**To:** Design
**From:** Engineering manager
**Subject:** Inspection ROV for water-rescue teams

Water-rescue services want a small tethered ROV that can search under ice, piers and sunken vehicles before a diver goes in. It needs a colour camera with lamps, a scanning sonar and a simple gripper. We expect to build 60 a year. The first ones must be with crews before the next open-water season, and crews will repair them on the bank.

**Needs**
- Depth 150 m, IP68, in fresh or sea water. The crew must be able to trim it for either, and it must float up if power fails.
- Packed ready to dive in a case of 850 × 330 × 330 mm inside. At most 12.5 kg without tether, so that one person can launch it.
- Hold its place in a 0.5 m/s current from ahead or abeam on a slack tether, leaning no more than 15°.
- Camera view at least 45° up and down.
- Gripper opening at least 55 mm. It must hold 3 kg while the tether hauls vehicle and load out of the water; allow for a snatch of three times the weight.
- The electronics must come out without taking the vehicle apart.

**Must work with**
- Our shore console: 300 V DC, isolated, 600 W at the vehicle. The tether has two cores for power and data, an earth core, and a strength member that ends in a shackle. Any metal housing that takes in 300 V must be earthed.
- The services' sonar head: 59 mm across, 76 mm high, four M3 holes on a 32 mm square, 12 V, RS-485. It needs a clear view all round.

We have a general machine shop and electronics assembly. Regional suppliers cover castings, mouldings, composites, sheet metal, welding, printing, rubber, plastics, extrusions and finishing.

The designer's answer:

**What the brief asks of the structure**

At 150 m the water presses with 1.5 MPa. A 0.5 m/s current gives about 150 Pa of drag pressure (½ × 1,000 × 0.5² × 1.2). That is 13 N on the 0.084 m² front and 19 N on the 0.125 m² side. Hauling out with a snatch gives 3 × (10.5 + 3) kg × 9.81 = 400 N; I take 420 N.

**Design decisions**

1. **An open frame with separately sealed units.** A closed shell would need tooling before the first season and would hide the units from a crew making repairs. A welded tube frame would need a bracket for every unit. Two 10 mm HDPE side plates, 270 mm apart inside, take screws straight into three 12 mm cross frames. HDPE is lighter than water and does not corrode.

2. **Four thrusters.** Two at the stern give surge and yaw, one gives heave and one sway. Three would leave no answer to a current abeam. Even limited to 4.2 A each, six and 4.2 A for the rest could draw 29.4 A, and 600 W at 24 V is only 25 A before losses. Four thrusters and the rest make 21 A.

3. **Magnets instead of a shaft seal.** A lip seal at 3,500 rpm wears and then floods the motor. Here a 100 W motor stands dry in an aluminium barrel and turns an inner ring magnet. An outer magnet in the propeller follows through a 2 mm acetal cup, which carries 1.5 × 12.5 / 2 = 9 MPa. A metal cup would heat up in the turning field. The propeller is 72 mm across in a 74 mm nozzle.

4. **High floats, low ballast.** Two 75 mm PVC tubes lie high in the frame. Their 1.5 mm wall could not stand empty: 2E(t/D)³ is 0.05 MPa for a long tube, and the end caps only raise that two or three times. A bonded foam core backs the wall. Foam blocks fill the bow and surround the vertical thruster. Steel plates sit in two floor boxes and on the stern cross bar. Changing one shifts the weight in water by 55 g, so five cover the change to sea water (about 11 l × 25 g).

5. **One electronics hull that opens astern.** The tube is 100 mm across with a 3 mm wall: 1.5 × 50 / 3 = 25 MPa. Converter, boards and drivers stack on the rear cap, which passes through an arch in the rear frame. The tether plugs in at the rear cap and all other leads leave through the front cap, so drawing the stack disturbs no gland. The earth core ends on the rear cap, with a bond to the front cap; the lock screws take in the tube.

6. **A small tilting camera head.** A camera fixed in the hull would need a large dome to look 45° up and down. Instead a 56 mm acetal housing tilts with six lamps, so the light follows the view. Four more lamps stand on fixed brackets. The head runs on two pins in plain bushes, so the servo carries none of its weight.

7. **A three-finger gripper with cam slots.** Two flat jaws let a rope slip out sideways. Here one finger closes between two. An M6 screw pulls a rod whose cross pin slides in a slanted slot in each finger. The slots give most force when shut: 350 N / sin 21.7° × 25 mm = 24 N m a jaw, about 16 after friction, or 175 N at the tips. The screw locks itself, so the grip stays without power.

8. **Sonar on top.** On a shelf to starboard, its transducer starts 260 mm up, above the upper lamps at 241.

**Drives**

| Axis | Needed | Available |
|---|---|---|
| Each propeller | about 0.2 N m for an estimated 25 N | motor 0.25 rated, 0.5 peak, but about 0.22 at full speed, since its driver is limited to 4.2 A; coupling slips at about 0.9 |
| Camera tilt | about 0.21 N m in air | servo 0.6; its saver gives way at 1.2 |
| Gripper screw | about 0.48 N m for 700 N on the rod | motor 0.2 N m rated, limited to 0.48; thrust bearings 2.2 kN static |

**Making 60 a year without moulds**

- Routed: HDPE plates, frames and bars; foam blocks; acetal saddles, clamps and fingers. Edge holes are drilled in jigs.
- Turned: hull, barrels, caps, gripper tube, lamps and float ends, in aluminium, acetal and acrylic.
- Milled: lamp plate, cheeks, clevis and ballast boxes.
- Laser-cut: lamp brackets and the belly guard, then bent; ballast plates.
- Printed in PA12: propellers, nozzles and jaw fork, whose shapes would otherwise need moulds or long milling.
- Bought: motors, magnets, servo, camera, dome, converter, drivers, modem, compass, depth sensor, glands, bearings, seals and screws.

**Leads**

Ten leads leave the front cap through glands on one ring, 22.6 mm apart, so that an open spanner clears the neighbouring nuts. In the frame the upper four need the deck foam lifted, and the two at the sides take a crowfoot. A potted lead and the depth sensor sit inside the ring. Leads to the head have slack for its full tilt. Inside the hull the front cap's leads are 150 mm longer than their run, so the stack draws out before it is unplugged.

**Assembly**

1. Build thrusters, gripper and camera head on the bench.
2. Fit the vertical thruster, deck foam, upper lamps and head to the front frame.
3. Screw the hull to the middle frame; add floats, rear frame and front frame.
4. Fit the port plate with its foam and thruster, then cross bar, lateral thruster, floor with gripper and ballast, and belly guard.
5. Close with the starboard plate; add the sonar.
6. Plug in the electronics, push them in from astern, lock them, vacuum-test the hull and trim in a tank.

For service, four lock screws come out and two M3 screws jack the rear cap off.

**Check against the brief**

- 60 a year, first season: no part waits for a mould, but delivery before the season isn't shown until the suppliers give their times. Not costed.
- Repair on the bank: to be tried with a crew; a new lamp needs a potted splice, whose curing time must be settled.
- 150 m, IP68: to be tested under pressure. Bought glands are rated for 300 m, the servo for 200 m.
- Case: met, about 752 × 293 × 294 mm in 850 × 330 × 330.
- Mass: 10.5 kg of 12.5 by estimate, 10.8 with five more plates of 0.06 kg for sea water; to be weighed.
- Supply: met if the converter is at least 84% efficient (504 / 600), which its data sheet must show. Full thrust takes 4 × 3.8 + 4.2 = 19.4 A at 24 V, which is 466 W. With every driver at a limit of 5 A, 581 W would leave only 19 W for the converter's losses and pass 600 W. The drivers are therefore set to 4.2 A, above the 3.8 A of full thrust: 4 × 4.2 + 4.2 = 21 A is 504 W and leaves 96 W for losses; to be tested. Earthing: met, since only the hull takes in 300 V, and both caps and the tube are bonded to the earth core.
- Either water, floats up: trimmed about 1 N light; to be tested in a tank. The foam's loss of volume at 150 m must still be worked out and taken off that 1 N.
- Current from ahead: 13 N of an estimated 50 N, with a lean of about 8°. To be tested.
- Current abeam: 19 N of an estimated 25 N should hold it, to be tested; **lean missed**. The lateral thruster lies 54 mm up and the side drag acts at about 120. 19 N × 66 mm against a righting moment of 2.6 N m heels it about 29°. Higher up, its nozzle would stand among the hull's leads. Pilots should turn into the current. To lean no more than 15° it needs a righting moment of 19 N × 66 mm / sin 15° = 4.85 N m, from steel under the side plates, where the case leaves 36 mm, and more foam at the top. With the longer gripper they must stay within the 1.7 kg left for mass in sea water; the added drag and snatch load must be reckoned in, and the lean measured.
- Camera: met, 50° each way for 45°.
- Gripper opening: met, 63 mm for 55.
- Holding 3 kg: **missed at every width**. Nearly shut, friction holds 2 × 0.2 × 175 = 70 N against 29 N. Half open, 2 × 0.2 × 75 = 30 N leaves no margin, and wide open the tips press with about 35 N, which is too little. A threefold snatch (88 N) can pull a smooth object out even of nearly shut jaws. The tips must press with 88 / (2 × 0.2) = 220 N at every width up to 55 mm, which takes slots reshaped to press evenly, a longer rod stroke, and fingers and pins to match. Their sizes must be worked out within the 98 mm left in the case, and the grip proved by an 88 N pull on a wet, smooth object 55 mm wide; the gripper will grow longer and close more slowly, so its command must run beyond the present 2.5 s.
- Hauling out, vehicle: the eye bolt is rated 75 kg and takes the tether's shackle in a 20 mm eye, and the stern bar would see about 16 MPa if it took the 420 N alone. To be proof-loaded.
- Electronics out: met, the 106 mm rear cap passes the 109 mm arch.
- Sonar view: met, from 260 mm up, where all else ends below 250; only the tether can cross it, astern. The shelf has the head's 32 mm square of M3 screws, and its lead brings 12 V and RS-485.

Other weak spots: full ahead lifts the nose about 30°, so close work is done at part thrust. The gripper's drive pin reaches an estimated 197 MPa and its pivot pin 163, against 205 for annealed 316; the drive pin must become thicker or of a stronger steel. With more than about 0.3 kg in the jaws the vehicle cannot swim and must be hauled.

The model doesn't have the stronger gripper or the greater righting moment yet: both hold up release.

design.py (build123d, millimetres) builds the pieces and their assembly, and ends with product, the parts list, where each made piece names the folder of its shop programs. Its other words: bodies: what moves as one, the first standing still; joins: how the copies of a body hold; joints: a tree, each at 0 in the pose drawn; stops: copies that meet at the end of a range; loops: pins that close a linkage; couples: gears, screws, belts and cables; cables: drawn only; order: each copy with the way it comes from, and how far; show: about six seconds of the product at work; yearly: how many are made in a year; spec: the ratings, loads, sizes and flows of such a product; drives: what moves each axis; tools: tool points with their payload; balances: it walks, flies, swims or balances. Part 1 of 4:

FILE: design.py
"""Inspection ROV. X points forward from the stern, Y to port, Z up."""

import functools
import itertools
import math

from build123d import *


# ---- Frame
PLATE_T, SHEET_T = 10, 12  # side plates and light members; cross frames
INSIDE = 135  # centre line to a side plate's inner face
HEIGHT = 230
NOSE_X, NOSE_R, NOSE_WINDOW_R = 380, 125, 96
EDGE_R, WINDOW_R = 2, 8
WINDOW_LOW, WINDOW_HIGH = 24, 205  # low edges of the stern and middle windows
WINDOWS = [(25, 159, 141, WINDOW_HIGH), (28, 161, WINDOW_LOW, 85), (187, 320, WINDOW_LOW, WINDOW_HIGH), (353, 396, 141, WINDOW_HIGH), (393, 437, 89, 130)]  # x from, to; z from, to
NOSE_WINDOWS = [(410, 500, 141, HEIGHT), (344, 500, WINDOW_LOW, 83)]  # these end on an arc
REAR_X, MIDDLE_X, FRONT_X = 5, 170, 323  # the cross frames' rear faces
REAR_SCREW_Z, MIDDLE_SCREWS_Z, FRONT_SCREWS_Z = [183], [222, 143], [222, 143, 72]
REAR_FOOT, MIDDLE_FOOT, FRAME_FOOT = 140, 134, 60  # the stern thrusters' jets pass under the middle frame
NOTCH_Z, NOTCH_Y, HORN_Y = 204, 52, 68  # the dip between the floats
HULL_RING, REAR_ARCH = 126, 109  # the middle frame round the hull; the way out for the hull's rear cap
FRONT_WAY, CAMERA_WAY = (88, 107, 68, 54), (28, 128, 14)  # for the jets and the leads: y, z, width, height; y, z, diameter
STERN_BAR_X, STERN_BAR_W, STERN_BAR_SCREWS_X = 20, 32, (11, 29)
STERN_BAR_SCREWS_Y = (-80, -14, 14, 80)  # the inner pair takes the tether's pull into the bar
CROSS_BAR_X, CROSS_BAR_Z, CROSS_BAR_W, CROSS_BAR_SCREWS = 30, 7, 30, 13
BEARER_X, BEARER_H, BEARER_SCREWS = 168, 26, 14  # the lateral thruster's bar
FLOOR_X, FLOOR_Z, FLOOR_SCREWS_X = (335, 420), 1, (347, 406)
FLOOR_TOP = FLOOR_Z + SHEET_T
FLOOR_WINDOW, TONGUE_W = (-28, 130, 45), 60  # y, width, length; under the gripper
GUARD_T, GUARD_W, GUARD_H, GUARD_R, GUARD_SCREWS, GUARD_SCREW_Z = 4.76, 32, 24, 7.2, 16, 18  # the belly guard, flush with the floor plate's underside
SPUR_W, SPUR_LAP = 20, 20  # its spur, which is let into the floor plate's rear rail
SPARE_HOLES, SPARE_D = [(107, 104), (120, 97), (368, 213), (405, 213)], 3
SCREW_D, SCREW_L, SCREW_HEAD, SCREW_CLEAR = 3.5, 30, 7, 3.9  # the frame's thread-forming screws
PILOT_D, PILOT_DEPTH, SHORT_PILOT = 2.6, 22, 16
BALLAST_BOX, BALLAST_X, BALLAST_SCREWS = (88, 25, 38), 387, 26
BALLAST, BALLAST_STACK = (70, 19, 6.35), 5  # each box is full, of steel plates and plastic spacers; a change of one weighs 55 g
BOW_PLATES, STERN_PLATES = (1, 2), 2  # level and about 1 N light in fresh water; sea water takes three more in the boxes and two at the stern

# ---- Buoyancy
FLOAT_D, FLOAT_WALL, FLOAT_Y, FLOAT_Z = 75, 1.5, 93, 180
FLOAT_X, FLOAT_L = 40, 306
FLOAT_SPIGOT, FLOAT_NOSE, FLOAT_END, FLOAT_PILOT = 10, 8, 5, (12, 8)
FOAM_W, FOAM_FOOT, FOAM_X = 55, 131, 356
PORT_FOAM = [(FOAM_X, FOAM_FOOT), (486, FOAM_FOOT), (486, 173), (429, 223), (FOAM_X, 223)]
STARBOARD_FOAM = [(FOAM_X, FOAM_FOOT), (495, FOAM_FOOT), (495, 171), (468, 207), (FOAM_X, 207)]
FOAM_SCREWS = [(402, 156), (477, 154)]
DECK_W, DECK_FOOT, DECK_TOP, DECK_SCREW = 108, 140, 202, (45, 178)
DECK_X, DECK_STEP, DECK_NOTCH = 187, (240, 186), (222, 16, 19)  # its step over the penetrators: x, z; the leads' way up: x, width, depth
WELL_D, WELL_MOUTH = 86, 40  # the vertical thruster's well
ANCHOR_D, ANCHOR_L, ANCHOR_SEAT = 12, 21, 12.2  # every screw into foam takes a bonded plug
COMPASS, COMPASS_SEAT, COMPASS_AT = (20, 22), 20.24, (385, 107)  # diameter, height; a 51/64 drill; x, y: in the port foam, far from the motors' currents
BLOCK, BLOCK_X, BLOCK_Z = (64, 42, 55), 465, 106  # bow block: length, height, width
BLOCK_SCREW_X, BLOCK_SCREWS = 486, 25

# ---- Threads and seals
PITCH = {2: 0.4, 2.5: 0.45, 3: 0.5, 4: 0.7, 5: 0.8, 6: 1}
CLEAR = {2: 2.4, 2.5: 2.9, 3: 3.4, 4: 4.5, 5: 5.5, 6: 6.6}
FINE = 1  # pitch of all screwed closures, penetrators and lamp studs
PORT, PORT_CLEAR, PORT_L = 10, 10.2, 12  # M10 x 1 for penetrators and lamp studs: tapped in aluminium, a plain hole and a nut in plastics
CORD, GROOVE_W, GROOVE_AT = 2, 2.7, 1.5  # a closure's O-ring, squeezed 20%
LAND, SPIGOT, MOUTH = 6, 13, 15.5  # a closure's seal land, male length and female depth
SMALL_CORD, SMALL_GROOVE_W = 1.5, 2  # on shafts
PRESS = 0.02  # holes for dowels are reamed this much under size
FLATS_FOOT = 1.5  # a closure's spanner flats stop this short of its shoulder
PENETRATOR_L, PORT_FLATS, GLAND_FLATS, LEAD_D, LAMP_LEAD_D = 16, 16, 12, 5, 3

# ---- Thruster: z runs from the barrel's wet end toward the propeller, x toward the face it is mounted on
BARREL_D, BARREL_L, BARREL_THREAD, BULKHEAD_T = 44, 92, 38, 4
MOTOR_D, MOTOR_L, MOTOR_PILOT, MOTOR_PCD, MOTOR_SHAFT, MOTOR_SHAFT_L = 36, 57, 16, 25, 5, 25
MOTOR_Z, MOTOR_SOCKET = -MOUTH - BULKHEAD_T, (14, 7, 5)
CAP_L, CAP_R = 14, 6
BARREL_FLATS = 41  # on the cap and the barrier cup
FLAT_CAP_L, CAP_WALL = 10, 6
MAGNET_Z, MAGNET_L, INNER_MAGNET, OUTER_MAGNET = 6.5, 16, (14, 20), (27, 36)
HUB_D, HUB_FOOT, HUB_SCREW_Z = 16, -6, 2.5
BARRIER_BORE, BARRIER_D, BARRIER_FLANGE, BARRIER_FLOOR, BARRIER_NOSE = 21, 25, 5, 24, 39
STUB_D, STUB_L, STUB_FLANGE, STUB_PILOT, STUB_INSERT = 6, 16, 13, (8, 3), 8
STUB_Z = BARRIER_NOSE + 1  # its flange is the propeller's thrust face
END_PLAY = 0.5  # of the propeller on its stub shaft
PROP_SEATS = (STUB_Z + 1 + END_PLAY / 2, STUB_Z + STUB_L - 1 - END_PLAY / 2)  # under the 1 mm flanges of its two bushes
PROP_D, PROP_PITCH, PROP_Z, BLADES, BELL_D = 72, 60, 48, 3, 41
BLADE = [(8, 17, 3.4), (16, 24, 2.8), (26, 30, 2.2), (37, 32, 1.8)]  # radius, chord, thickness
NOZZLE_D, NOZZLE_Z, NOZZLE_L, TIP_GAP = 84, 32, 32, 1
STAND_OFF = 47  # thruster axis to its mounting face
FOOT_Z, FOOT_SCREWS = 40, 12
SADDLE_L, SADDLE_D, SADDLE_W, SADDLE_SCREWS, PINCH_R, EAR = 24, 56, 24, 14, 33, 10
STERN_X, STERN_Z, STERN_Y = 122, 99, INSIDE - STAND_OFF
VERTICAL_X, VERTICAL_Z = FRONT_X - STAND_OFF, 150  # near the middle of the plan area, so that the vehicle dives almost level
LATERAL_X, LATERAL_Z = BEARER_X + SHEET_T + STAND_OFF, 54
STERN_SADDLE, VERTICAL_SADDLE, LATERAL_SADDLE = -19, -45, -52  # along the barrel

# ---- Electronics hull: z runs aft from its front cap's face
HULL_D, HULL_BORE, HULL_L, HULL_Z = 100, 94, 170, 140  # it lies in the stern bay and opens astern
HULL_FLANGE, HULL_END, HULL_CAP_L, HULL_CAP_BORE = 4, 12, 25, 84
HULL_X = MIDDLE_X + SHEET_T + HULL_FLANGE
HULL_CORD, HULL_GROOVE_D, HULL_GROOVE_W, HULL_GROOVES = 3, 89, 4, (12.5, 18.5)  # squeezed 17%
HULL_LOCK_Z, HULL_LOCKS, HULL_MOUNT_D, HULL_MOUNT_R = 8.5, 4, 122, 56
HULL_LIP_D, JACK_R = 106, 49.3  # two M3 screws through the rear cap's lip bear on the tube's end and jack the cap out
HULL_MOUTH_D, HULL_MOUTH_Z = 95.2, 10.6  # wider than the O-rings, which pass the lock screws' holes untouched
PORT_R, PORTS, INNER_PORT_R = 36.5, 10, 12  # an open spanner clears the neighbours of each gland nut; the low fittings inside the ring have none
SOCKET, VENT = (12, -34.5), (-12, 34.5)  # in the rear cap
EARTHS, LUG_T, LUG_ARM = [((-13, -34.5), 180), ((34.5, -13), 270), ((22, 0), 180)], 0.8, 6  # place and heading: the tether's lug, and the bond's in the rear and the front cap
BRICK, BRICK_HOLES = (61, 58, 13), (50.8, 48.3)  # half-brick footprint
OUTPUT_PINS, OUTPUT_PIN_D, OUTPUT_HOLE = [(20, -8), (20, -17)], 2, 2.4  # plus and minus, soldered in the power board
STACK_R, STACK_STEPS, BOARD_D, BOARD_T, TRAY_T = 37.5, (25, 35, 35), 90, 1.6, 3.04
WIRE_NOTCH = 26  # the wire ways in the rims of boards and tray
ESC, ESC_PITCH, MODEM, MODEM_AT = (40, 14, 8), 15, (50, 30, 8), (1, -9)  # no plug stands under the modem
POWER_PLUGS = {"control": (-30, -12), "drivers": [(-24, 13), (-8, 22), (8, 22), (24, 13)]}
CONTROL_PLUGS = {
    "supply": (-13, 23), "drivers": (10, 26), "modem": (26, -2), "compass": (25, 12), "camera": (11, -30), "upper lamps": (-11, -30), "lower lamps": (0, -22),
    "sonar": (-24, -16), "tilt": (-29, -3), "gripper": (23, -15), "depth": (10, 16),
}

# ---- Camera head: z runs from the tilt axis along the line of sight, x to port
PIVOT_X, PIVOT_Z, TILT, TILT_RANGE = 414, 108, 33, 50
LAMP_PLATE_Z = 22
LAMP_FACE = LAMP_PLATE_Z + PLATE_T
LAMP_WEB, NUT_ROOM = 4.5, 23  # the lamps' nuts lie sunk in the plate's back
HEAD_FLOODS, HEAD_SPOTS = [(0, 55), (0, -55)], [(-38, 46), (38, 46), (-38, -46), (38, -46)]
CAMERA_D, CAMERA_TAIL, CAMERA_THREAD, CAMERA_BORE, CAMERA_FLATS = 56, -16, 48, 46.5, 50
BEZEL_D, CAMERA_FACE, CAMERA_WALL, BEZEL_PCD, BEZEL_T, CAMERA_PCD = 72, 56, (44, 48), 66, 8, 65
DOME_D, DOME_RISE, DOME_WALL, DOME_FLANGE, DOME_FLANGE_T = 56, 16, 4, 60, 4
DOME_SEAT_D, DOME_Z = 51, CAMERA_FACE + 0.8 * CORD
CAMERA_HOLES, LENS_D = 28, 14
CHEEK_Y, CHEEK_T, CHEEK_W, CHEEK_R, CHEEK_SCREWS = 30, 8, 32, 12, 18
TRUNNION_D, STOP_R, STOP_PIN, STOP_WAY = 8, 14, 5, 8
ARM_Y, ARM_R, ARM_ROOT, ARM_SCREWS_Z = 39.5, 20, (76, 126), (86, 116)
SERVO, SERVO_OFFSET, SERVO_HOLES, SERVO_EARS, SERVO_NECK = (41, 21, 44), 10, (50, 10), (56, 2.5), 11  # standard size; the case stands that far through its ears' seat
MOUNT_X, MOUNT_W, MOUNT_H, MOUNT_FOOT, MOUNT_SCREWS = (-62, 21), 32, 24, 24, 18  # from the tilt axis and the starboard arm
OUTPUT_D, OUTPUT_FLATS, OUTPUT_Z, SAVER_D, SAVER_Z, SAVER_WEB = 6, 5, 8.5, 18, (1, 5, 12.5), 3

# ---- Lamps: z runs from the seat toward the light
FLOOD_D, FLOOD_BASE, FLOOD_L, FLOOD_SPIGOT, LED_Z, FLOOD_ROOM = 30, 12, 32, 24, 16, 23
SPOT_D, SPOT_L, SPOT_BORE, SPOT_FLOOR, REFLECTOR_MOUTH = 28, 17, 22, 8, 13
PANE_D, PANE_T, PANE_Z, PANE_PCD, PANE_SCREWS = 25, 3, SPOT_L + 1, 18, 6
STUD_L, STUD_BORE, LED_D = 10, 6.5, 20
BRACKET_T, BRACKET_W, BRACKET_RISE, BRACKET_BACK, BRACKET_SCREWS = 2.66, 26, 22, 15, 15
BRACKET_FOOT, BRACKET_R, STUD_CLEAR = BRACKET_BACK + 6, 10, PORT + 0.3
UPPER_LAMP_Y, LOWER_LAMP_X, LOWER_LAMP_Y = 35, 458, 103

# ---- Sonar
SONAR_X, SONAR_Y, SONAR_D, SONAR_BASE, SONAR_H, SONAR_PLUG_Z = 416, -103, 56, 28, 76, 22
SONAR_HOLES = 32
SHELF_X, SHELF_W, SHELF_Z, SHELF_SCREWS_X = (372, 448), 62, 208, (385, 423)

# ---- Gripper: z runs from the tube's front end toward the tips, y the way the upper jaw opens
GRIP_X, GRIP_Y, GRIP_YAW, GRIP_ROLL = 515, 55, 10, 60
TUBE_D, TUBE_BORE, TUBE_L, TUBE_THREAD = 36, 29, 158, 32
TUBE_FLATS = 32  # on its cap
NOSE_LOCK_Z, NOSE_LOCKS = -5, 4  # screws through the tube, which hold the nose and set the jaws' roll
NOSE_BORE, NOSE_MOUTH_D, NOSE_MOUTH_Z = 30.5, 31.6, -8  # the mouth is wider than the O-ring, which passes the lock screws' holes untouched
NOSE_GROOVE_Z, NOSE_LAND_Z, NOSE_TAIL_D, NOSE_TAIL_Z = -11, -16, 28, -26
CARRIER_D, CARRIER_L, CARRIER_LOCK_Z, KEY_WAY = 30, 27, -21, 4
GEAR_D, GEAR_L, GEAR_BOSS, GEAR_PCD, GEAR_SHAFT, GEAR_SHAFT_L = 28, 65, 16, 22, 6, 16
GEAR_Z = NOSE_TAIL_Z - CARRIER_L
TERMINALS, TERMINAL_HOLE, GRIPPER_BOARD_D, GRIPPER_PLUG = 18, 3, 27, (0, 7.5)
THRUST_D, THRUST_W, THRUST_WASHER = 14, 5, 1.5  # thrust ball bearing F6-14M, 2.2 kN static
WEB_Z = (-28, -16)  # the carrier's web, with a bearing on each face
LEAD, LEAD_END, LEAD_HUB, LEAD_SCREW_Z = 6, 17, 12, GEAR_Z + 10  # M6 lead screw
HUB_SHOULDER, BEARING_NUT_Z = WEB_Z[0] - THRUST_W, WEB_Z[1] + THRUST_W
NUT_D, NUT_Z, NUT_L, STROKE = 12, -2, 29, 13
BUFFER, BUFFER_SEAT, BUFFER_SUNK = (8.2, 15, 3), 15.5, 2  # soft ends for the stroke, so that the screw does not jam there
ROD_D, ROD_THREAD_L, ROD_SEAL_D, ROD_GROOVES = 8, 8, 10.4, (45.5, 50.5)
NOSE_L, FORK_BASE, FORK_R, FORK_TIP_R, CLEVIS_H, CLEVIS_END = 57, 15, 14, 10, 10, 5.5
ROD_Z = NOSE_L - BUFFER_SUNK + BUFFER[2]  # the rod's front shoulder when the jaws are shut
FINGER_T, FINGER_GAP, PIN_D, PIN_THREAD_L = 10, 5, 6, 7.5
PIVOT_D = 8  # the jaws' pivot, which bears the cam's force and the grip together
PIN_L = 3 * FINGER_T + 2 * FINGER_GAP + 1.2
JAW_Z, CRANK, SLOT_OFFSET = 113, 27, 10  # the jaws' pivot; the drive pin behind it when shut; the cam slot's line from it
SLOT_ANGLE = math.degrees(math.asin(SLOT_OFFSET / CRANK))
JAW_SWING = math.degrees(math.asin(SLOT_OFFSET / (CRANK - STROKE))) - SLOT_ANGLE
SLOT_TRAVEL = math.sqrt(CRANK**2 - SLOT_OFFSET**2) - math.sqrt((CRANK - STROKE) ** 2 - SLOT_OFFSET**2)
SLOT_W, SLOT_R, SHOE_L = 9, 3, 10  # a bronze shoe on the drive pin spreads its 690 N over the slot's wall
FINGER_L, SPACER_AT, SPACER_D = 94, (9, 20), 8
FINGER_BACK = 28  # deep enough for 16 N m: 15 MPa at the first tooth, 30 in its notch
TOOTH_D, TOOTH_PITCH, TEETH, TEETH_AT = 4, 4.4, 10, (27, 3.8)  # scallops in the gripping face
CLAMPS_AT, CLAMP_L, CLAMP_W, CLAMP_WALL, CLAMP_SCREWS = (-139, -44), 18, 54, 3, 45
KEY_AT, KEY, KEY_PROUD = -120, (4, 10), 1.5  # a dowel in the floor sets the gripper's reach and roll
GRIP_Z = FLOOR_TOP + TUBE_D / 2

# ---- Tether
EYE_Z = 206

UP, DOWN = (Align.CENTER, Align.CENTER, Align.MIN), (Align.CENTER, Align.CENTER, Align.MAX)
SIDES = (-1, 1)  # starboard, port


def frame(origin, z, x=None):
    return Plane(origin, x_dir=x, z_dir=z).location


def ring(radius, count, start=0):
    return [(radius * math.cos(a), radius * math.sin(a)) for a in (math.radians(start + 360 * k / count) for k in range(count))]


def grid(dx, dy):
    return [(i * dx / 2, j * dy / 2) for i in SIDES for j in SIDES]


def pair(middle, apart):
    return [middle + s * apart / 2 for s in SIDES]


def section(*corners):
    """The half section of a turned piece, from corners (diameter, z) or (diameter, z, chamfer)."""
    points = []
    spots = [Vector(c[0] / 2, c[1]) for c in corners]
    for k, (corner, at) in enumerate(zip(corners, spots)):
        beside = (spots[k - 1], spots[(k + 1) % len(spots)])
        points += [at + (other - at).normalized() * corner[2] for other in beside] if len(corner) > 2 else [at]
    with BuildSketch(Plane.XZ) as half:
        with BuildLine():
            Polyline(*points, close=True)
        make_face()
    return half.sketch


def seal_bore(thread):
    return thread + 1.2


def spigot(thread, z, way):
    """A screwed closure's male corners, from its shoulder at z to its end: land, O-ring groove, relief, thread."""
    land, root, relief = seal_bore(thread) - 0.1, seal_bore(thread) - 1.6 * CORD, thread - 1.6
    rows = [(land, 0), (land, GROOVE_AT), (root, GROOVE_AT), (root, GROOVE_AT + GROOVE_W), (land, GROOVE_AT + GROOVE_W), (land, LAND - 0.4),
            (relief, LAND - 0.4), (relief, LAND + 1.6), (thread, LAND + 1.6), (thread, SPIGOT, 0.7)]
    return [(d, z + way * s, *rest) for d, s, *rest in rows]


def mouth(thread, z, way):
    """A screwed closure's female corners, from its face at z inward: lead-in, seal bore, thread, relief."""
    rows = [(seal_bore(thread) + 0.8, 0), (seal_bore(thread), 1.1), (seal_bore(thread), LAND), (thread, LAND), (thread, SPIGOT), (thread + 0.4, SPIGOT), (thread + 0.4, MOUTH)]
    return [(d, z + way * s) for d, s in rows]


def drill(d, depth):
    Cylinder(d / 2, depth, align=DOWN, mode=Mode.SUBTRACT)


def tap(d, depth):
    """A blind tapped hole, drilled two pitches deeper than its thread."""
    drill(d, depth)
    drill(round(d - PITCH[d], 1), depth + 2 * PITCH[d])


def countersink(d, head, depth):
    drill(d, depth)
    Cone(d / 2, head / 2, (head - d) / 2, align=DOWN, mode=Mode.SUBTRACT)


def edge_pilots(spots, along="x"):
    """Pilot holes for the side plates' screws, in both ends of a cross member."""
    places = [frame((s * INSIDE, a, b), (s, 0, 0)) if along == "x" else frame((a, s * INSIDE, b), (0, s, 0)) for s in SIDES for a, b in spots]
    with Locations(*places):
        drill(PILOT_D, PILOT_DEPTH)


def mirrored(half):
    return [*half, *[(-y, z) for y, z in reversed(half)]]


def under_gripper(across, along):
    return tuple((GRIPPER * Pos(across, 0, along)).position)[:2]


SUNK = {3: 6.72, 4: 8.96}  # ISO 10642 head diameters
PLATE_SCREWS = [  # x, z
    *[(x, HEIGHT - SHEET_T / 2) for x in STERN_BAR_SCREWS_X],
    *[(REAR_X + SHEET_T / 2, z) for z in REAR_SCREW_Z],
    *[(MIDDLE_X + SHEET_T / 2, z) for z in MIDDLE_SCREWS_Z],
    *[(FRONT_X + SHEET_T / 2, z) for z in FRONT_SCREWS_Z],
    *[(x, CROSS_BAR_Z + PLATE_T / 2) for x in pair(CROSS_BAR_X, CROSS_BAR_SCREWS)],
    *[(BEARER_X + SHEET_T / 2, z) for z in pair(LATERAL_Z, BEARER_SCREWS)],
    *[(x, FLOOR_Z + SHEET_T / 2) for x in FLOOR_SCREWS_X],
    *[(x, STERN_Z) for x in pair(STERN_X - STERN_SADDLE, SADDLE_SCREWS)],
    *[(BLOCK_SCREW_X, z) for z in pair(BLOCK_Z, BLOCK_SCREWS)],
    *FOAM_SCREWS,
]
GRIPPER = Pos(GRIP_X, GRIP_Y, GRIP_Z) * Rot(0, 0, -GRIP_YAW) * frame((0, 0, 0), (1, 0, 0), (0, 1, 0))
CLAMP_HOLES = [under_gripper(x, z) for z in CLAMPS_AT for x in pair(0, CLAMP_SCREWS)]
BALLAST_Y = INSIDE - BALLAST_BOX[1] / 2
BALLAST_HOLES = [(x, s * BALLAST_Y) for s in SIDES for x in pair(BALLAST_X, BALLAST_SCREWS)]
HULL_PORTS = dict(zip(("tilt", "sonar", "upper lamps", "camera", "compass", "gripper", "port thruster", "vertical thruster", "lateral thruster", "starboard thruster", "depth", "lower lamps"),
                      [*ring(PORT_R, PORTS), *ring(INNER_PORT_R, 2, 90)]))
HULL_MOUNTS = ring(HULL_MOUNT_R, 4, 45)
GUARD_HOLES = [(x, GUARD_SCREW_Z) for x in pair(LATERAL_X, GUARD_SCREWS)]
SPUR_SCREW_X = FLOOR_X[0] + SPUR_LAP / 2


# ---- Frame


@functools.cache
def make_starboard_plate():
    with BuildSketch() as windows:
        for x0, x1, z0, z1 in NOSE_WINDOWS:
            with Locations((x0, z0)):
                Rectangle(x1 - x0, z1 - z0, align=Align.MIN)
        with Locations((NOSE_X, HEIGHT / 2)):
            SlotCenterPoint((-NOSE_R, 0), (0, 0), 2 * NOSE_WINDOW_R, mode=Mode.INTERSECT)
        for x0, x1, z0, z1 in WINDOWS:
            with Locations((x0, z0)):
                Rectangle(x1 - x0, z1 - z0, align=Align.MIN)
        fillet(windows.vertices(), WINDOW_R)
    with BuildPart() as plate:
        with BuildSketch() as side:
            corner = NOSE_X + math.sqrt(NOSE_R**2 - (HEIGHT / 2) ** 2)
            with BuildLine():
                Polyline((corner, 0), (0, 0), (0, HEIGHT), (corner, HEIGHT))
                ThreePointArc((corner, HEIGHT), (NOSE_X + NOSE_R, HEIGHT / 2), (corner, 0))
            make_face()
            fillet(side.vertices(), WINDOW_R)
            add(windows.sketch, mode=Mode.SUBTRACT)
        extrude(side.sketch, amount=PLATE_T)
        fillet(plate.faces().filter_by(Plane.XY).edges(), EDGE_R)
        with Locations(*[(x, z, PLATE_T) for x, z in PLATE_SCREWS]):
            countersink(SCREW_CLEAR, SCREW_HEAD, PLATE_T)
        with Locations(*[(STERN_X - FOOT_Z, z, PLATE_T) for z in pair(STERN_Z, FOOT_SCREWS)], *[(x, z, PLATE_T) for x, z in GUARD_HOLES]):
            countersink(CLEAR[3], SUNK[3], PLATE_T)
        with Locations(*[(x, SHELF_Z + PLATE_T / 2, PLATE_T) for x in SHELF_SCREWS_X]):
            drill(SCREW_CLEAR, PLATE_T)
        with Locations(*[(x, z, PLATE_T) for x, z in SPARE_HOLES]):
            drill(SPARE_D, PLATE_T)
    return plate.part


def make_port_plate():
    with BuildPart() as plate:
        add(make_starboard_plate())
        mirror(about=Plane.XY, mode=Mode.REPLACE)
    return plate.part


def make_rear_frame():
    top = HEIGHT - SHEET_T
    with BuildPart() as rear:
        with BuildSketch():
            Polygon(*mirrored([(INSIDE - 15, REAR_FOOT), (INSIDE, REAR_FOOT + 15), (INSIDE, top)]), align=None)
            with Locations((0, HULL_Z)):
                Circle(REAR_ARCH / 2, mode=Mode.SUBTRACT)
        extrude(amount=SHEET_T)
        with Locations((-FLOAT_Y, FLOAT_Z, SHEET_T), (FLOAT_Y, FLOAT_Z, SHEET_T)):
            drill(CLEAR[5], SHEET_T)
            drill(FLOAT_PILOT[0] + 0.2, FLOAT_PILOT[1] + 0.5)
        with Locations((0, EYE_Z, SHEET_T)):
            drill(CLEAR[6], SHEET_T)
        with Locations(*[frame((y, top, SHEET_T / 2), (0, 1, 0)) for y in STERN_BAR_SCREWS_Y]):
            drill(PILOT_D, PILOT_DEPTH)
        edge_pilots([(z, SHEET_T / 2) for z in REAR_SCREW_Z])
    return rear.part


FRAME_TOP = [(INSIDE, HEIGHT), (HORN_Y, HEIGHT), (NOTCH_Y, NOTCH_Z)]


def make_middle_frame():
    with BuildPart() as middle:
        with BuildSketch() as web:
            Polygon(*mirrored([(INSIDE, MIDDLE_FOOT), *FRAME_TOP]), align=None)
            with Locations((0, HULL_Z)):
                Circle(HULL_RING / 2)
            fillet(web.vertices().filter_by_position(Axis.X, 1 - INSIDE, INSIDE - 1), WINDOW_R)
            with Locations((-FLOAT_Y, FLOAT_Z), (FLOAT_Y, FLOAT_Z)):
                Circle(FLOAT_D / 2 + 0.25, mode=Mode.SUBTRACT)
            with Locations((0, HULL_Z)):
                Circle(HULL_D / 2 + 0.25, mode=Mode.SUBTRACT)
        extrude(amount=SHEET_T)
        with Locations(*[(y, HULL_Z + z, SHEET_T) for y, z in HULL_MOUNTS]):
            drill(PILOT_D, SHEET_T)
        edge_pilots([(z, SHEET_T / 2) for z in MIDDLE_SCREWS_Z])
    return middle.part


def make_front_frame():
    with BuildPart() as front:
        with BuildSketch() as web:
            Polygon(*mirrored([(INSIDE, FRAME_FOOT), *FRAME_TOP]), align=None)
            fillet(web.vertices().filter_by_position(Axis.X, 1 - INSIDE, INSIDE - 1), WINDOW_R)
            with Locations((-FLOAT_Y, FLOAT_Z), (FLOAT_Y, FLOAT_Z)):
                Circle(FLOAT_D / 2 + 0.25, mode=Mode.SUBTRACT)
            with Locations(*[(s * FRONT_WAY[0], FRONT_WAY[1]) for s in SIDES]):
                RectangleRounded(*FRONT_WAY[2:], 2 * WINDOW_R, mode=Mode.SUBTRACT)
            with Locations(CAMERA_WAY[:2]):
                Circle(CAMERA_WAY[2] / 2, mode=Mode.SUBTRACT)
        extrude(amount=SHEET_T)
        with Locations(*[(s * DECK_SCREW[0], DECK_SCREW[1], SHEET_T) for s in SIDES], *[(0, z, SHEET_T) for z in pair(VERTICAL_Z + VERTICAL_SADDLE, SADDLE_SCREWS)]):
            countersink(SCREW_CLEAR, SCREW_HEAD, SHEET_T)
        with Locations(*[(y, VERTICAL_Z + FOOT_Z, SHEET_T) for y in pair(0, FOOT_SCREWS)]):
            countersink(CLEAR[3], SUNK[3], SHEET_T)
        with Locations(*[(s * (ARM_Y + PLATE_T / 2), z, SHEET_T) for s in SIDES for z in ARM_SCREWS_Z]):
            drill(SCREW_CLEAR, SHEET_T)
        with Locations(*[frame((y, NOTCH_Z, SHEET_T / 2), (0, 1, 0)) for s in SIDES for y in pair(s * UPPER_LAMP_Y, BRACKET_SCREWS)]):
            drill(PILOT_D, SHORT_PILOT)
        edge_pilots([(z, SHEET_T / 2) for z in FRONT_SCREWS_Z])
    return front.part


def make_stern_bar():
    with BuildPart() as bar:
        with Locations((STERN_BAR_X, 0)):
            Box(STERN_BAR_W, 2 * INSIDE, SHEET_T, align=UP)
        with Locations(*[(REAR_X + SHEET_T / 2, y, SHEET_T) for y in STERN_BAR_SCREWS_Y]):
            countersink(SCREW_CLEAR, SCREW_HEAD, SHEET_T)
        edge_pilots([(x, SHEET_T / 2) for x in STERN_BAR_SCREWS_X], "y")
    return bar.part


def make_cross_bar():
    """It ties the plates' lower corners together and carries the stern's trim plates on two long screws."""
    with BuildPart() as bar:
        Box(CROSS_BAR_W, 2 * INSIDE, PLATE_T, align=UP)
        with Locations(*[frame((0, y, 0), (0, 0, -1)) for y in pair(0, BALLAST_SCREWS)]):
            countersink(CLEAR[4], SUNK[4], PLATE_T)
        edge_pilots([(x, PLATE_T / 2) for x in pair(0, CROSS_BAR_SCREWS)], "y")
    return bar.part


def make_thruster_bearer():
    with BuildPart() as bearer:
        Box(2 * INSIDE, BEARER_H, SHEET_T, align=UP)
        with Locations(*[frame((FOOT_Z, z, 0), (0, 0, -1)) for z in pair(0, FOOT_SCREWS)]):
            countersink(CLEAR[3], SUNK[3], SHEET_T)
        with Locations(*[frame((y, 0, 0), (0, 0, -1)) for y in pair(LATERAL_SADDLE, SADDLE_SCREWS)]):
            countersink(SCREW_CLEAR, SCREW_HEAD, SHEET_T)
        edge_pilots([(z, SHEET_T / 2) for z in pair(0, BEARER_SCREWS)])
    return bearer.part


def make_floor_plate():
    rear, front = FLOOR_X
    tip = [under_gripper(x, CLAMPS_AT[1] + CLAMP_L / 2 + 2) for x in pair(0, TONGUE_W)]
    with BuildPart() as floor:
        with BuildSketch() as plan:
            Polygon((rear, -INSIDE), (front, -INSIDE), (front, tip[0][1]), *tip, (front, INSIDE), (rear, INSIDE), align=None)
            fillet(plan.vertices().filter_by_position(Axis.Y, 1 - INSIDE, INSIDE - 1), WINDOW_R)
            with Locations((sum(FLOOR_X) / 2, FLOOR_WINDOW[0])):
                RectangleRounded(FLOOR_WINDOW[2], FLOOR_WINDOW[1], WINDOW_R, mode=Mode.SUBTRACT)
        extrude(amount=SHEET_T)
        with Locations(*[(x, y, SHEET_T) for x, y in BALLAST_HOLES]):
            drill(4, SHEET_T)  # M4
        with Locations(*[frame((x, y, 0), (0, 0, -1)) for x, y in CLAMP_HOLES]):
            countersink(CLEAR[4], SUNK[4], SHEET_T)
        with Locations((*under_gripper(0, KEY_AT), SHEET_T)):
            drill(KEY[0] - 0.1, KEY[1] - KEY_PROUD)
        with Locations((SPUR_SCREW_X, 0, 0)):
            Box(2 * SPUR_LAP, SPUR_W + 0.5, GUARD_T, align=UP, mode=Mode.SUBTRACT)
        with Locations((SPUR_SCREW_X, 0, SHEET_T)):
            drill(CLEAR[4], SHEET_T)
        edge_pilots([(x, SHEET_T / 2) for x in FLOOR_SCREWS_X], "y")
    return floor.part


def guard_plan(span):
    """The belly guard's band, that long, and its spur."""
    with BuildSketch() as plan:
        Rectangle(GUARD_W, span)
        Rectangle(FLOOR_X[0] + SPUR_LAP - LATERAL_X, SPUR_W, align=(Align.MIN, Align.CENTER))
        spur = plan.vertices().filter_by_position(Axis.Y, -SPUR_W, SPUR_W).group_by(Axis.X)
        fillet(spur[0], WINDOW_R)
        fillet(spur[1], EDGE_R)
    return plan.sketch


def make_belly_guard():
    """A band from plate to plate under the lateral thruster, with a spur under the vertical thruster's lead."""
    with BuildPart() as guard:
        with BuildSketch(Plane.YZ) as band:
            Polygon(*mirrored([(INSIDE, 0), (INSIDE, GUARD_H), (INSIDE - GUARD_T, GUARD_H), (INSIDE - GUARD_T, GUARD_T)]), align=None)
            fillet(band.vertices().group_by(Axis.Y)[1], GUARD_R)
            fillet(band.vertices().group_by(Axis.Y)[0], GUARD_R + GUARD_T)
        extrude(amount=GUARD_W / 2, both=True)
        extrude(guard_plan(INSIDE), amount=GUARD_T)
        with Locations(*[frame((x - LATERAL_X, s * INSIDE, z - FLOOR_Z), (0, s, 0)) for s in SIDES for x, z in GUARD_HOLES]):
            drill(3, GUARD_T)  # M3
        with Locations(frame((SPUR_SCREW_X - LATERAL_X, 0, 0), (0, 0, -1))):
            countersink(CLEAR[4], SUNK[4], GUARD_T)
    return guard.part


def make_ballast_box():
    with BuildPart() as box:
        Box(*BALLAST_BOX, align=UP)
        fillet(box.edges().filter_by(Axis.Z), 4)
        chamfer(box.edges().group_by(Axis.Z)[-1], 2)
        with BuildSketch():
            RectangleRounded(BALLAST[0] + 1, BALLAST[1] + 1, 5.5)
        extrude(amount=BALLAST_STACK * BALLAST[2], mode=Mode.SUBTRACT)
        with Locations(*[(x, 0, BALLAST_BOX[2]) for x in pair(0, BALLAST_SCREWS)]):
            countersink(CLEAR[4], SUNK[4], BALLAST_BOX[2])
    return box.part


def make_ballast():
    with BuildPart() as weight:
        Box(*BALLAST, align=UP)
        fillet(weight.edges().filter_by(Axis.Z), 5)
        with Locations(*[(x, 0, BALLAST[2]) for x in pair(0, BALLAST_SCREWS)]):
            drill(CLEAR[4], BALLAST[2])
    return weight.part


def make_ballast_spacer():
    return make_ballast()


def make_sonar_shelf():
    with BuildPart() as shelf:
        with BuildSketch() as top:
            with Locations((SHELF_X[0], -INSIDE)):
                Rectangle(SHELF_X[1] - SHELF_X[0], SHELF_W, align=Align.MIN)
            fillet(top.vertices().group_by(Axis.Y)[-1], WINDOW_R)
        extrude(amount=PLATE_T)
        with Locations(*[frame((SONAR_X + x, SONAR_Y + y, 0), (0, 0, -1)) for x, y in grid(SONAR_HOLES, SONAR_HOLES)]):
            countersink(CLEAR[3], SUNK[3], PLATE_T)
        with Locations(*[frame((x, -INSIDE, PLATE_T / 2), (0, -1, 0)) for x in SHELF_SCREWS_X]):
            drill(PILOT_D, PILOT_DEPTH)
    return shelf.part


BLOCK_ANCHORS = [frame((BLOCK_SCREW_X - BLOCK_X, y, 0), (0, 0, -1)) for y in pair(0, BLOCK_SCREWS)]


def lamp_anchors(side):
    return [frame((LOWER_LAMP_X - BRACKET_BACK - BLOCK_X, -side * BLOCK[1] / 2, z), (0, -side, 0)) for z in pair(INSIDE - LOWER_LAMP_Y, BRACKET_SCREWS)]


def make_bow_block():
    """Buoyancy block and lamp carrier. z runs inboard from the side plate; it turns over for the other side."""
    with BuildPart() as block:
        Box(*BLOCK, align=UP)
        fillet(block.edges().filter_by(Axis.Z), 4)
        fillet(block.edges().group_by(Axis.Z)[-1], 3)
        with Locations(*BLOCK_ANCHORS):
            drill(ANCHOR_SEAT, ANCHOR_L)
        with Locations(*lamp_anchors(1)):
            drill(ANCHOR_SEAT, BLOCK[1])
    return block.part


# ---- Buoyancy


def make_float_tube():
    with BuildPart() as tube:
        revolve(section((FLOAT_D, 0, 0.3), (FLOAT_D, FLOAT_L, 0.3), (FLOAT_D - 2 * FLOAT_WALL, FLOAT_L, 0.3), (FLOAT_D - 2 * FLOAT_WALL, 0, 0.3)), Axis.Z)
    return tube.part


FLOAT_PLUG = FLOAT_D - 2 * FLOAT_WALL - 0.2  # leaves a bond line of 0.1
FLOAT_TAIL = FLOAT_X - REAR_X - SHEET_T


def make_float_tail():
    wide, foot = FLOAT_PILOT[0], -FLOAT_TAIL - FLOAT_PILOT[1]
    with BuildPart() as tail:
        revolve(section((0, foot), (wide, foot, 0.8), (wide, -FLOAT_TAIL), (FLOAT_D, -FLOAT_TAIL, 1), (FLOAT_D, 0), (FLOAT_PLUG, 0), (FLOAT_PLUG, FLOAT_SPIGOT, 0.7),
                        (FLOAT_PLUG - 4, FLOAT_SPIGOT), (FLOAT_PLUG - 4, FLOAT_END - FLOAT_TAIL), (0, FLOAT_END - FLOAT_TAIL)), Axis.Z)
        with Locations(frame((0, 0, foot), (0, 0, -1))):
            tap(5, 8)
    return tail.part


def make_float_core():
    """Foam that backs the tube's wall from spigot to spigot, bears on the floors of both caps and keeps a holed float afloat."""
    neck, step = FLOAT_PLUG - 4.2, FLOAT_SPIGOT + 0.2
    rear, front = FLOAT_END - FLOAT_TAIL, FLOAT_L + FLOAT_NOSE - FLOAT_END
    with BuildPart() as core:
        revolve(section((0, rear), (neck, rear, 1), (neck, step), (FLOAT_PLUG, step, 0.3), (FLOAT_PLUG, FLOAT_L - step, 0.3), (neck, FLOAT_L - step), (neck, front, 1), (0, front)), Axis.Z)
    return core.part


def make_float_nose():
    with BuildPart() as nose:
        revolve(section((0, -FLOAT_NOSE), (FLOAT_D, -FLOAT_NOSE, 2), (FLOAT_D, 0), (FLOAT_PLUG, 0), (FLOAT_PLUG, FLOAT_SPIGOT, 0.7),
                        (FLOAT_PLUG - 4, FLOAT_SPIGOT), (FLOAT_PLUG - 4, FLOAT_END - FLOAT_NOSE), (0, FLOAT_END - FLOAT_NOSE)), Axis.Z)
    return nose.part


def bow_foam(outline, way):
    with BuildPart() as foam:
        with BuildSketch():
            Polygon(*outline, align=None)
        extrude(amount=way * FOAM_W)
        fillet(foam.edges().filter_by(Axis.Z), EDGE_R)
        with Locations(*[frame((x, z, 0), (0, 0, -way)) for x, z in FOAM_SCREWS]):
            drill(ANCHOR_SEAT, ANCHOR_L)
    return foam.part


def make_port_foam():
    with BuildPart() as foam:
        add(bow_foam(PORT_FOAM, 1))
        with Locations(frame((COMPASS_AT[0], FOAM_FOOT, INSIDE - COMPASS_AT[1]), (0, -1, 0))):
            drill(COMPASS_SEAT, COMPASS[1])
    return foam.part


def make_starboard_foam():
    return bow_foam(STARBOARD_FOAM, -1)


def make_deck_foam():
    x, wide, deep = DECK_NOTCH
    with BuildPart() as deck:
        with BuildSketch(Plane.XY.offset(DECK_FOOT)):
            with Locations((DECK_X, 0)):
                Rectangle(FRONT_X - DECK_X, DECK_W, align=(Align.MIN, Align.CENTER))
            with Locations((VERTICAL_X, 0)):
                Circle(WELL_D / 2, mode=Mode.SUBTRACT)
                Rectangle(STAND_OFF, WELL_MOUTH, align=(Align.MIN, Align.CENTER), mode=Mode.SUBTRACT)
            with Locations((x, -DECK_W / 2)):
                SlotOverall(2 * deep, wide, rotation=90, mode=Mode.SUBTRACT)
        extrude(amount=DECK_TOP - DECK_FOOT)
        with Locations((DECK_STEP[0], 0, DECK_STEP[1])):
            Box(DECK_STEP[0] - DECK_X, DECK_W, DECK_STEP[1] - DECK_FOOT, align=(Align.MAX, Align.CENTER, Align.MAX), mode=Mode.SUBTRACT)
        with Locations(*[frame((FRONT_X, s * DECK_SCREW[0], DECK_SCREW[1]), (1, 0, 0)) for s in SIDES]):
            drill(ANCHOR_SEAT, ANCHOR_L)
    return deck.part


def make_foam_anchor():
    with BuildPart() as anchor:
        revolve(section((PILOT_D, 0), (ANCHOR_D, 0), (ANCHOR_D, -ANCHOR_L, 0.8), (PILOT_D, -ANCHOR_L)), Axis.Z)
    return anchor.part


# ---- Thruster


def make_thruster_barrel():
    with BuildPart() as barrel:
        revolve(section((BARREL_D, -BARREL_L, 0.4), (BARREL_D, 0, 0.4), *mouth(BARREL_THREAD, 0, -1), (MOTOR_PILOT + 0.05, -MOUTH), (MOTOR_PILOT + 0.05, MOTOR_Z, 0.3),
                        (MOTOR_D + 0.2, MOTOR_Z), (MOTOR_D + 0.2, MOUTH - BARREL_L), *reversed(mouth(BARREL_THREAD, -BARREL_L, 1))), Axis.Z)
        with Locations(*[(x, y, -MOUTH) for x, y in ring(MOTOR_PCD / 2, 4, 45)]):
            drill(CLEAR[3], BULKHEAD_T)
    return barrel.part


def end_cap(d, thread, length, edge, flats):
    """A screwed cap with one penetrator and two spanner flats; its shoulder lies on z = 0 and its spigot points to +z."""
    with BuildPart() as cap:
        revolve(section((PORT_CLEAR, -length), (d, -length), (d, 0), *spigot(thread, 0, 1), (thread - 9, SPIGOT, 0.5), (thread - 9, CAP_WALL - length), (PORT_CLEAR, CAP_WALL - length)), Axis.Z)
        fillet(cap.edges().group_by(Axis.Z)[0].sort_by(SortBy.RADIUS)[-1], edge)
        with Locations(*[(0, s * flats, -FLATS_FOOT) for s in SIDES]):
            Box(d, flats, length, align=DOWN, mode=Mode.SUBTRACT)
    return cap.part


def make_thruster_cap():
    return end_cap(BARREL_D, BARREL_THREAD, CAP_L, CAP_R, BARREL_FLATS)


def outside_hexagon(z, flats):
    with BuildSketch(Plane.XY.offset(z)) as rest:
        Circle(BARREL_D / 2 + 0.5)
        RegularPolygon(flats / 2, 6, major_radius=False, mode=Mode.SUBTRACT)
    return rest.sketch


def make_barrier_cup():  # acetal
    """It is tightened by the hexagon on its rim, which the nozzle's collar then locks."""
    with BuildPart() as cup:
        revolve(section((0, BARRIER_NOSE), (STUB_FLANGE, BARRIER_NOSE), (BARRIER_D, BARRIER_FLOOR + 4), (BARRIER_D, BARRIER_FLANGE), (BARREL_D, BARRIER_FLANGE, 0.5), (BARREL_D, 0),
                        *spigot(BARREL_THREAD, 0, -1), (BARRIER_BORE, -SPIGOT, 0.5), (BARRIER_BORE, BARRIER_FLOOR), (0, BARRIER_FLOOR)), Axis.Z)
        extrude(outside_hexagon(FLATS_FOOT, BARREL_FLATS), amount=BARRIER_FLANGE, mode=Mode.SUBTRACT)
        with Locations((0, 0, BARRIER_NOSE)):
            drill(*STUB_PILOT)
            drill(5, STUB_PILOT[1] + STUB_INSERT + 2)  # for an M4 insert
    return cup.part


def make_stub_shaft():
    """A sleeve that a screw draws onto the barrier's nose: its pilot centres it and its flange holds it square."""
    pilot, journal, foot, top = STUB_PILOT[0] - 0.03, STUB_D - 0.02, BARRIER_NOSE - STUB_PILOT[1] + 0.2, STUB_Z + STUB_L
    with BuildPart() as shaft:
        revolve(section((4.2, foot), (pilot, foot, 0.4), (pilot, BARRIER_NOSE), (STUB_FLANGE, BARRIER_NOSE), (STUB_FLANGE, STUB_Z), (journal, STUB_Z), (journal, top, 0.3), (4.2, top)), Axis.Z)
    return shaft.part


def make_rotor_hub():
    seat, top = INNER_MAGNET[0] - 0.06, MAGNET_Z + MAGNET_L
    with BuildPart() as hub:
        revolve(section((HUB_D, HUB_FOOT, 0.5), (HUB_D, MAGNET_Z), (seat, MAGNET_Z), (seat, top, 0.5), (MOTOR_SHAFT, top), (MOTOR_SHAFT, HUB_FOOT, 0.4)), Axis.Z)
        with Locations(frame((HUB_D / 2, 0, HUB_SCREW_Z), (1, 0, 0))):
            drill(4, HUB_D / 2)  # M4 set screw
    return hub.part


def propeller(hand):
    foot, tip = PROP_SEATS
    with BuildPart() as blade:
        for radius, chord, thick in BLADE:
            with BuildSketch(Plane.YZ.offset(radius)):
                with Locations((0, PROP_Z)):
                    SlotOverall(chord, thick, rotation=hand * math.degrees(math.atan(PROP_PITCH / (2 * math.pi * radius))))
        loft()
        with Locations((0, 0, PROP_Z)):
            Cylinder(PROP_D / 2, PROP_D, rotation=(0, 0, 180), mode=Mode.INTERSECT)
    with BuildPart() as prop:
        revolve(section((BELL_D, MAGNET_Z - 0.5), (BELL_D, BARRIER_FLOOR), (23, foot + 1), (22, tip, 2), (8, tip), (8, foot), (15, foot), (OUTER_MAGNET[0], BARRIER_FLOOR + 5),
                        (OUTER_MAGNET[0], MAGNET_Z + MAGNET_L), (OUTER_MAGNET[1] + 0.3, MAGNET_Z + MAGNET_L), (OUTER_MAGNET[1] + 0.3, MAGNET_Z - 0.5, 0.5)), Axis.Z)
        with PolarLocations(0, BLADES, 60):
            add(blade.part)
    return prop.part


def make_right_propeller():
    return propeller(1)


def make_left_propeller():
    return propeller(-1)


def make_nozzle():
    throat, end, collar = PROP_D + 2 * TIP_GAP, NOZZLE_Z + NOZZLE_L, BARREL_D + 0.4
    with BuildPart() as nozzle:
        with Locations((STAND_OFF, 0, FOOT_Z)):
            Box(STAND_OFF - throat / 2 - 2, FOOT_SCREWS + 10, 12, align=(Align.MAX, Align.CENTER, Align.CENTER))
        with BuildSketch(Plane.XZ):
            with BuildLine():
                ThreePointArc((throat / 2, NOZZLE_Z + 11), (throat / 2 + 0.6, NOZZLE_Z + 5.5), (throat / 2 + 2.4, NOZZLE_Z + 0.8))
                ThreePointArc((throat / 2 + 2.4, NOZZLE_Z + 0.8), (NOZZLE_D / 2 - 1.2, NOZZLE_Z), (NOZZLE_D / 2, NOZZLE_Z + 1.6))
                Polyline((NOZZLE_D / 2, NOZZLE_Z + 1.6), (throat / 2 + 2.6, end), (throat / 2 + 0.8, end), (throat / 2, end - 9), (throat / 2, NOZZLE_Z + 11))
            make_face()
        revolve(axis=Axis.Z)
        revolve(section((collar, -6, 0.6), (collar + 6, -6), (collar + 6, BARRIER_FLANGE, 1.5), (collar, BARRIER_FLANGE)), Axis.Z)
        extrude(outside_hexagon(BARRIER_FLANGE, BARREL_FLATS + 0.4), amount=FLATS_FOOT + 0.3 - BARRIER_FLANGE)  # it keeps the barrier cup from turning
        for angle in (0, 120, 240):
            with BuildSketch(Plane.XZ.rotated((0, 0, angle))):
                Polygon((collar / 2 + 1, -5), (collar / 2 + 3.5, -5), (NOZZLE_D / 2 - 0.8, NOZZLE_Z - 3), (NOZZLE_D / 2 - 0.8, NOZZLE_Z + 4), (throat / 2 + 1.5, NOZZLE_Z + 4), (collar / 2 + 1, BARRIER_FLANGE - 1), align=None)
            extrude(amount=1.5, both=True)
        with Locations(*[frame((STAND_OFF, y, FOOT_Z), (1, 0, 0)) for y in pair(0, FOOT_SCREWS)]):
            drill(4, 7)  # for M3 inserts
    return nozzle.part


SLIT = 5

def make_thruster_saddle():
    with BuildPart() as saddle:
        with BuildSketch() as collar:
            Circle(SADDLE_D / 2)
            Rectangle(STAND_OFF, SADDLE_W, align=(Align.MIN, Align.CENTER))
            Rectangle(PINCH_R + 5, 2 * EAR + SLIT, align=(Align.MAX, Align.CENTER))
            fillet(collar.vertices().filter_by_position(Axis.X, -SADDLE_D / 2, SADDLE_D / 2), 4)
            Circle(BARREL_D / 2 + 0.02, mode=Mode.SUBTRACT)
            Rectangle(SADDLE_D, SLIT, align=(Align.MAX, Align.CENTER), mode=Mode.SUBTRACT)
        extrude(amount=SADDLE_L / 2, both=True)
        with Locations(frame((-PINCH_R, EAR + SLIT / 2 + 1, 0), (0, 1, 0))):
            drill(CLEAR[4], EAR + 2)
            drill(4, 2 * EAR + SLIT + 2)  # M4 pinch screw
        with Locations(*[frame((STAND_OFF, 0, z), (1, 0, 0)) for z in pair(0, SADDLE_SCREWS)]):
            drill(PILOT_D, PILOT_DEPTH)
    return saddle.part


# ---- Electronics hull, all of it

HULL_LOCK_PLACES = [frame((x, y, 0), (x, y, 0)) for x, y in ring(HULL_D / 2, HULL_LOCKS, 45)]  # clear of the tether's eye


def make_hull_tube():
    with BuildPart() as tube:
        rear = [(HULL_BORE, HULL_GROOVES[0]), (HULL_MOUTH_D, HULL_MOUTH_Z), (HULL_MOUTH_D, HULL_FLANGE, 0.4), (HULL_D, HULL_FLANGE, 0.4)]
        revolve(section(*rear, *[(d, HULL_L - z, *rest) for d, z, *rest in reversed(rear)]), Axis.Z)
        with Locations(*[Pos(0, 0, z) * place for z in (HULL_LOCK_Z, HULL_L - HULL_LOCK_Z) for place in HULL_LOCK_PLACES]):
            countersink(CLEAR[3], SUNK[3], 5)
    return tube.part


def hull_cap(flange):
    land, collar, step = HULL_BORE - 0.1, HULL_MOUTH_D - 0.2, HULL_MOUTH_Z + 0.2
    grooves = [corner for z in HULL_GROOVES for corner in ((land, z), (HULL_GROOVE_D, z), (HULL_GROOVE_D, z + HULL_GROOVE_W), (land, z + HULL_GROOVE_W))]
    with BuildPart() as cap:
        revolve(section((0, 0), (flange, 0, 0.8), (flange, HULL_FLANGE), (collar, HULL_FLANGE), (collar, step, 0.3), (land, step), *grooves, (land, HULL_CAP_L, 0.8), (HULL_CAP_BORE, HULL_CAP_L, 0.5), (HULL_CAP_BORE, HULL_END), (0, HULL_END)), Axis.Z)
        with Locations(*[Pos(0, 0, HULL_LOCK_Z) * place * Pos(0, 0, (collar - HULL_D) / 2) for place in HULL_LOCK_PLACES]):
            tap(3, 4.5)
    return cap.part


def make_hull_front_cap():
    with BuildPart() as cap:
        add(hull_cap(HULL_MOUNT_D))
        with Locations(*[(x, y, HULL_END) for x, y in HULL_PORTS.values()]):
            drill(PORT, HULL_END)
        with Locations((*EARTHS[2][0], HULL_END)):
            tap(3, 8)
        with Locations(*[(x, y, HULL_FLANGE) for x, y in HULL_MOUNTS]):
            drill(SCREW_CLEAR, HULL_FLANGE)
    return cap.part


def make_hull_rear_cap():
    with BuildPart() as cap:
        add(hull_cap(HULL_LIP_D))
        with Locations(*[(x, y, HULL_END) for x, y in (*grid(*BRICK_HOLES), *ring(STACK_R, 4), EARTHS[0][0], EARTHS[1][0])]):
            tap(3, 8)
        with Locations((*SOCKET, HULL_END), (*VENT, HULL_END)):
            drill(PORT, HULL_END)
        with Locations(*[(x, y, HULL_FLANGE) for x, y in ring(JACK_R, 2)]):
            drill(3, HULL_FLANGE)  # M3
        with Locations(frame((0, 0, 0), (0, 0, -1))):
            tap(4, 7.5)
    return cap.part


def stack_disc(d, thickness):
    with BuildPart() as disc:
        with BuildSketch() as plan:
            Circle(d / 2)
            with Locations(*ring(BOARD_D / 2 + 3, 4, 45)):
                Circle(WIRE_NOTCH / 2, mode=Mode.SUBTRACT)
            with Locations(*ring(STACK_R, 4)):
                Circle(3.2 / 2, mode=Mode.SUBTRACT)
        extrude(amount=thickness)
    return disc.part


def make_driver_tray():
    return stack_disc(HULL_BORE - 1.5, TRAY_T)


def make_power_board():
    with BuildPart() as board:
        add(stack_disc(BOARD_D, BOARD_T))
        with Locations(*[(x, y, BOARD_T) for x, y in OUTPUT_PINS]):
            drill(OUTPUT_HOLE, BOARD_T)
    return board.part


def make_control_board():
    return stack_disc(BOARD_D, BOARD_T)


# ---- Camera head


def make_camera_housing():
    with BuildPart() as housing:
        revolve(section((CAMERA_D, CAMERA_TAIL, 0.5), (CAMERA_D, LAMP_FACE), (BEZEL_D, LAMP_FACE, 0.5), (BEZEL_D, CAMERA_FACE, 0.5), (DOME_SEAT_D, CAMERA_FACE), (DOME_SEAT_D, DOME_Z),
                        (CAMERA_BORE, DOME_Z), (CAMERA_BORE, CAMERA_WALL[1]), (LENS_D + 6, CAMERA_WALL[1]), (LENS_D + 6, CAMERA_WALL[0]), (CAMERA_BORE, CAMERA_WALL[0]),
                        (CAMERA_BORE, CAMERA_TAIL + MOUTH), *reversed(mouth(CAMERA_THREAD, CAMERA_TAIL, 1))), Axis.Z)
        with Locations(*[(x, y, CAMERA_FACE) for x, y in ring(BEZEL_PCD / 2, 6)]):
            tap(2.5, 9)
        with Locations(*[frame((x, y, LAMP_FACE), (0, 0, -1)) for x, y in ring(CAMERA_PCD / 2, 4, 45)]):
            tap(3, 7)
        with Locations(*[(x, y, CAMERA_WALL[1]) for x, y in grid(CAMERA_HOLES, CAMERA_HOLES)]):
            drill(CLEAR[2], CAMERA_WALL[1] - CAMERA_WALL[0])
    return housing.part


def make_camera_cap():
    return end_cap(CAMERA_D, CAMERA_THREAD, FLAT_CAP_L, 3, CAMERA_FLATS)


def make_dome_bezel():
    lip, top = DOME_Z + DOME_FLANGE_T, CAMERA_FACE + BEZEL_T
    with BuildPart() as bezel:
        revolve(section((BEZEL_D, CAMERA_FACE + 0.2), (BEZEL_D, top, 0.5), (DOME_D + 0.6, top, 0.4), (DOME_D + 0.6, lip), (DOME_FLANGE + 0.4, lip), (DOME_FLANGE + 0.4, CAMERA_FACE + 0.2, 0.3)), Axis.Z)
        with Locations(*[(x, y, top) for x, y in ring(BEZEL_PCD / 2, 6)]):
            drill(CLEAR[2.5], BEZEL_T)
    return bezel.part


CHEEK_HOLES = grid(2 * CHEEK_Y + CHEEK_T, CHEEK_SCREWS)


def make_lamp_plate():
    (wide, high), top = HEAD_SPOTS[1], HEAD_FLOODS[0][1]
    with BuildPart() as plate:
        with BuildSketch():
            Polygon((0, -top), (wide, -high), (wide, high), (0, top), (-wide, high), (-wide, -high), align=None)
            offset(amount=FLOOD_D / 2)
            Circle(CAMERA_D / 2 + 0.1, mode=Mode.SUBTRACT)
        extrude(amount=PLATE_T)
        with Locations(*[(x, y, PLATE_T) for x, y in HEAD_FLOODS + HEAD_SPOTS]):
            drill(PORT_CLEAR, PLATE_T)
        with Locations(*[frame((x, y, 0), (0, 0, -1)) for x, y in HEAD_FLOODS + HEAD_SPOTS]):
            drill(NUT_ROOM, PLATE_T - LAMP_WEB)
        with Locations(*[(x, y, PLATE_T) for x, y in ring(CAMERA_PCD / 2, 4, 45)]):
            drill(CLEAR[3], PLATE_T)
        with Locations(*[(x, y, PLATE_T) for x, y in CHEEK_HOLES]):
            countersink(CLEAR[4], SUNK[4], PLATE_T)
    return plate.part


def make_head_cheek():
    with BuildPart() as cheek:
        with BuildSketch() as side:
            Polygon((-CHEEK_R, -CHEEK_R), (LAMP_PLATE_Z, -CHEEK_W / 2), (LAMP_PLATE_Z, CHEEK_W / 2), (-CHEEK_R, CHEEK_R), align=None)
            fillet(side.vertices().group_by(Axis.X)[0], WINDOW_R)
        extrude(amount=CHEEK_T)
        with Locations((0, 0, CHEEK_T)):
            drill(TRUNNION_D, CHEEK_T)
        with Locations((STOP_R, 0, CHEEK_T)):
            drill(STOP_PIN - PRESS, CHEEK_T)
        with Locations(*[frame((LAMP_PLATE_Z, y, CHEEK_T / 2), (1, 0, 0)) for y in pair(0, CHEEK_SCREWS)]):
            tap(4, 11.5)
        with Locations(frame((-CHEEK_R, 0, CHEEK_T / 2), (-1, 0, 0))):
            drill(4, CHEEK_R)  # M4 set screw
    return cheek.part


def head_arm(way_depth):
    root = FRONT_X + SHEET_T - PIVOT_X
    with BuildPart() as arm:
        with BuildSketch():
            with BuildLine():
                nose = CenterArc((0, 0), ARM_R, -65, 180)
                Polyline(nose @ 1, (root, ARM_ROOT[1] - PIVOT_Z), (root, ARM_ROOT[0] - PIVOT_Z), (root + 20, ARM_ROOT[0] - PIVOT_Z), nose @ 0)
            make_face()
        extrude(amount=PLATE_T)
        with Locations((0, 0, PLATE_T)):
            drill(TRUNNION_D + 2, PLATE_T)
        with BuildSketch(Plane.XY.offset(PLATE_T)):
            with BuildLine():
                way = CenterArc((0, 0), STOP_R, -TILT_RANGE, 2 * TILT_RANGE)
            SlotArc(way, STOP_PIN + 1)  # the way of the cheek's pin, whose ends stop the tilt
        extrude(amount=-way_depth, mode=Mode.SUBTRACT)
        with Locations(*[frame((root, z - PIVOT_Z, PLATE_T / 2), (-1, 0, 0)) for z in ARM_SCREWS_Z]):
            drill(PILOT_D, PILOT_DEPTH)
    return arm.part


def make_port_arm():
    return head_arm(STOP_WAY)


MOUNT_HOLES = [(MOUNT_X[0] + MOUNT_FOOT / 2, y) for y in pair(0, MOUNT_SCREWS)]
SERVO_SCREWS = [(x - SERVO_OFFSET, y) for x, y in grid(*SERVO_HOLES)]


def make_starboard_arm():
    with BuildPart() as arm:
        add(head_arm(PLATE_T))
        with Locations(*[frame((x, y, 0), (0, 0, -1)) for x, y in MOUNT_HOLES]):
            countersink(SCREW_CLEAR, SCREW_HEAD, PLATE_T)
    return arm.part
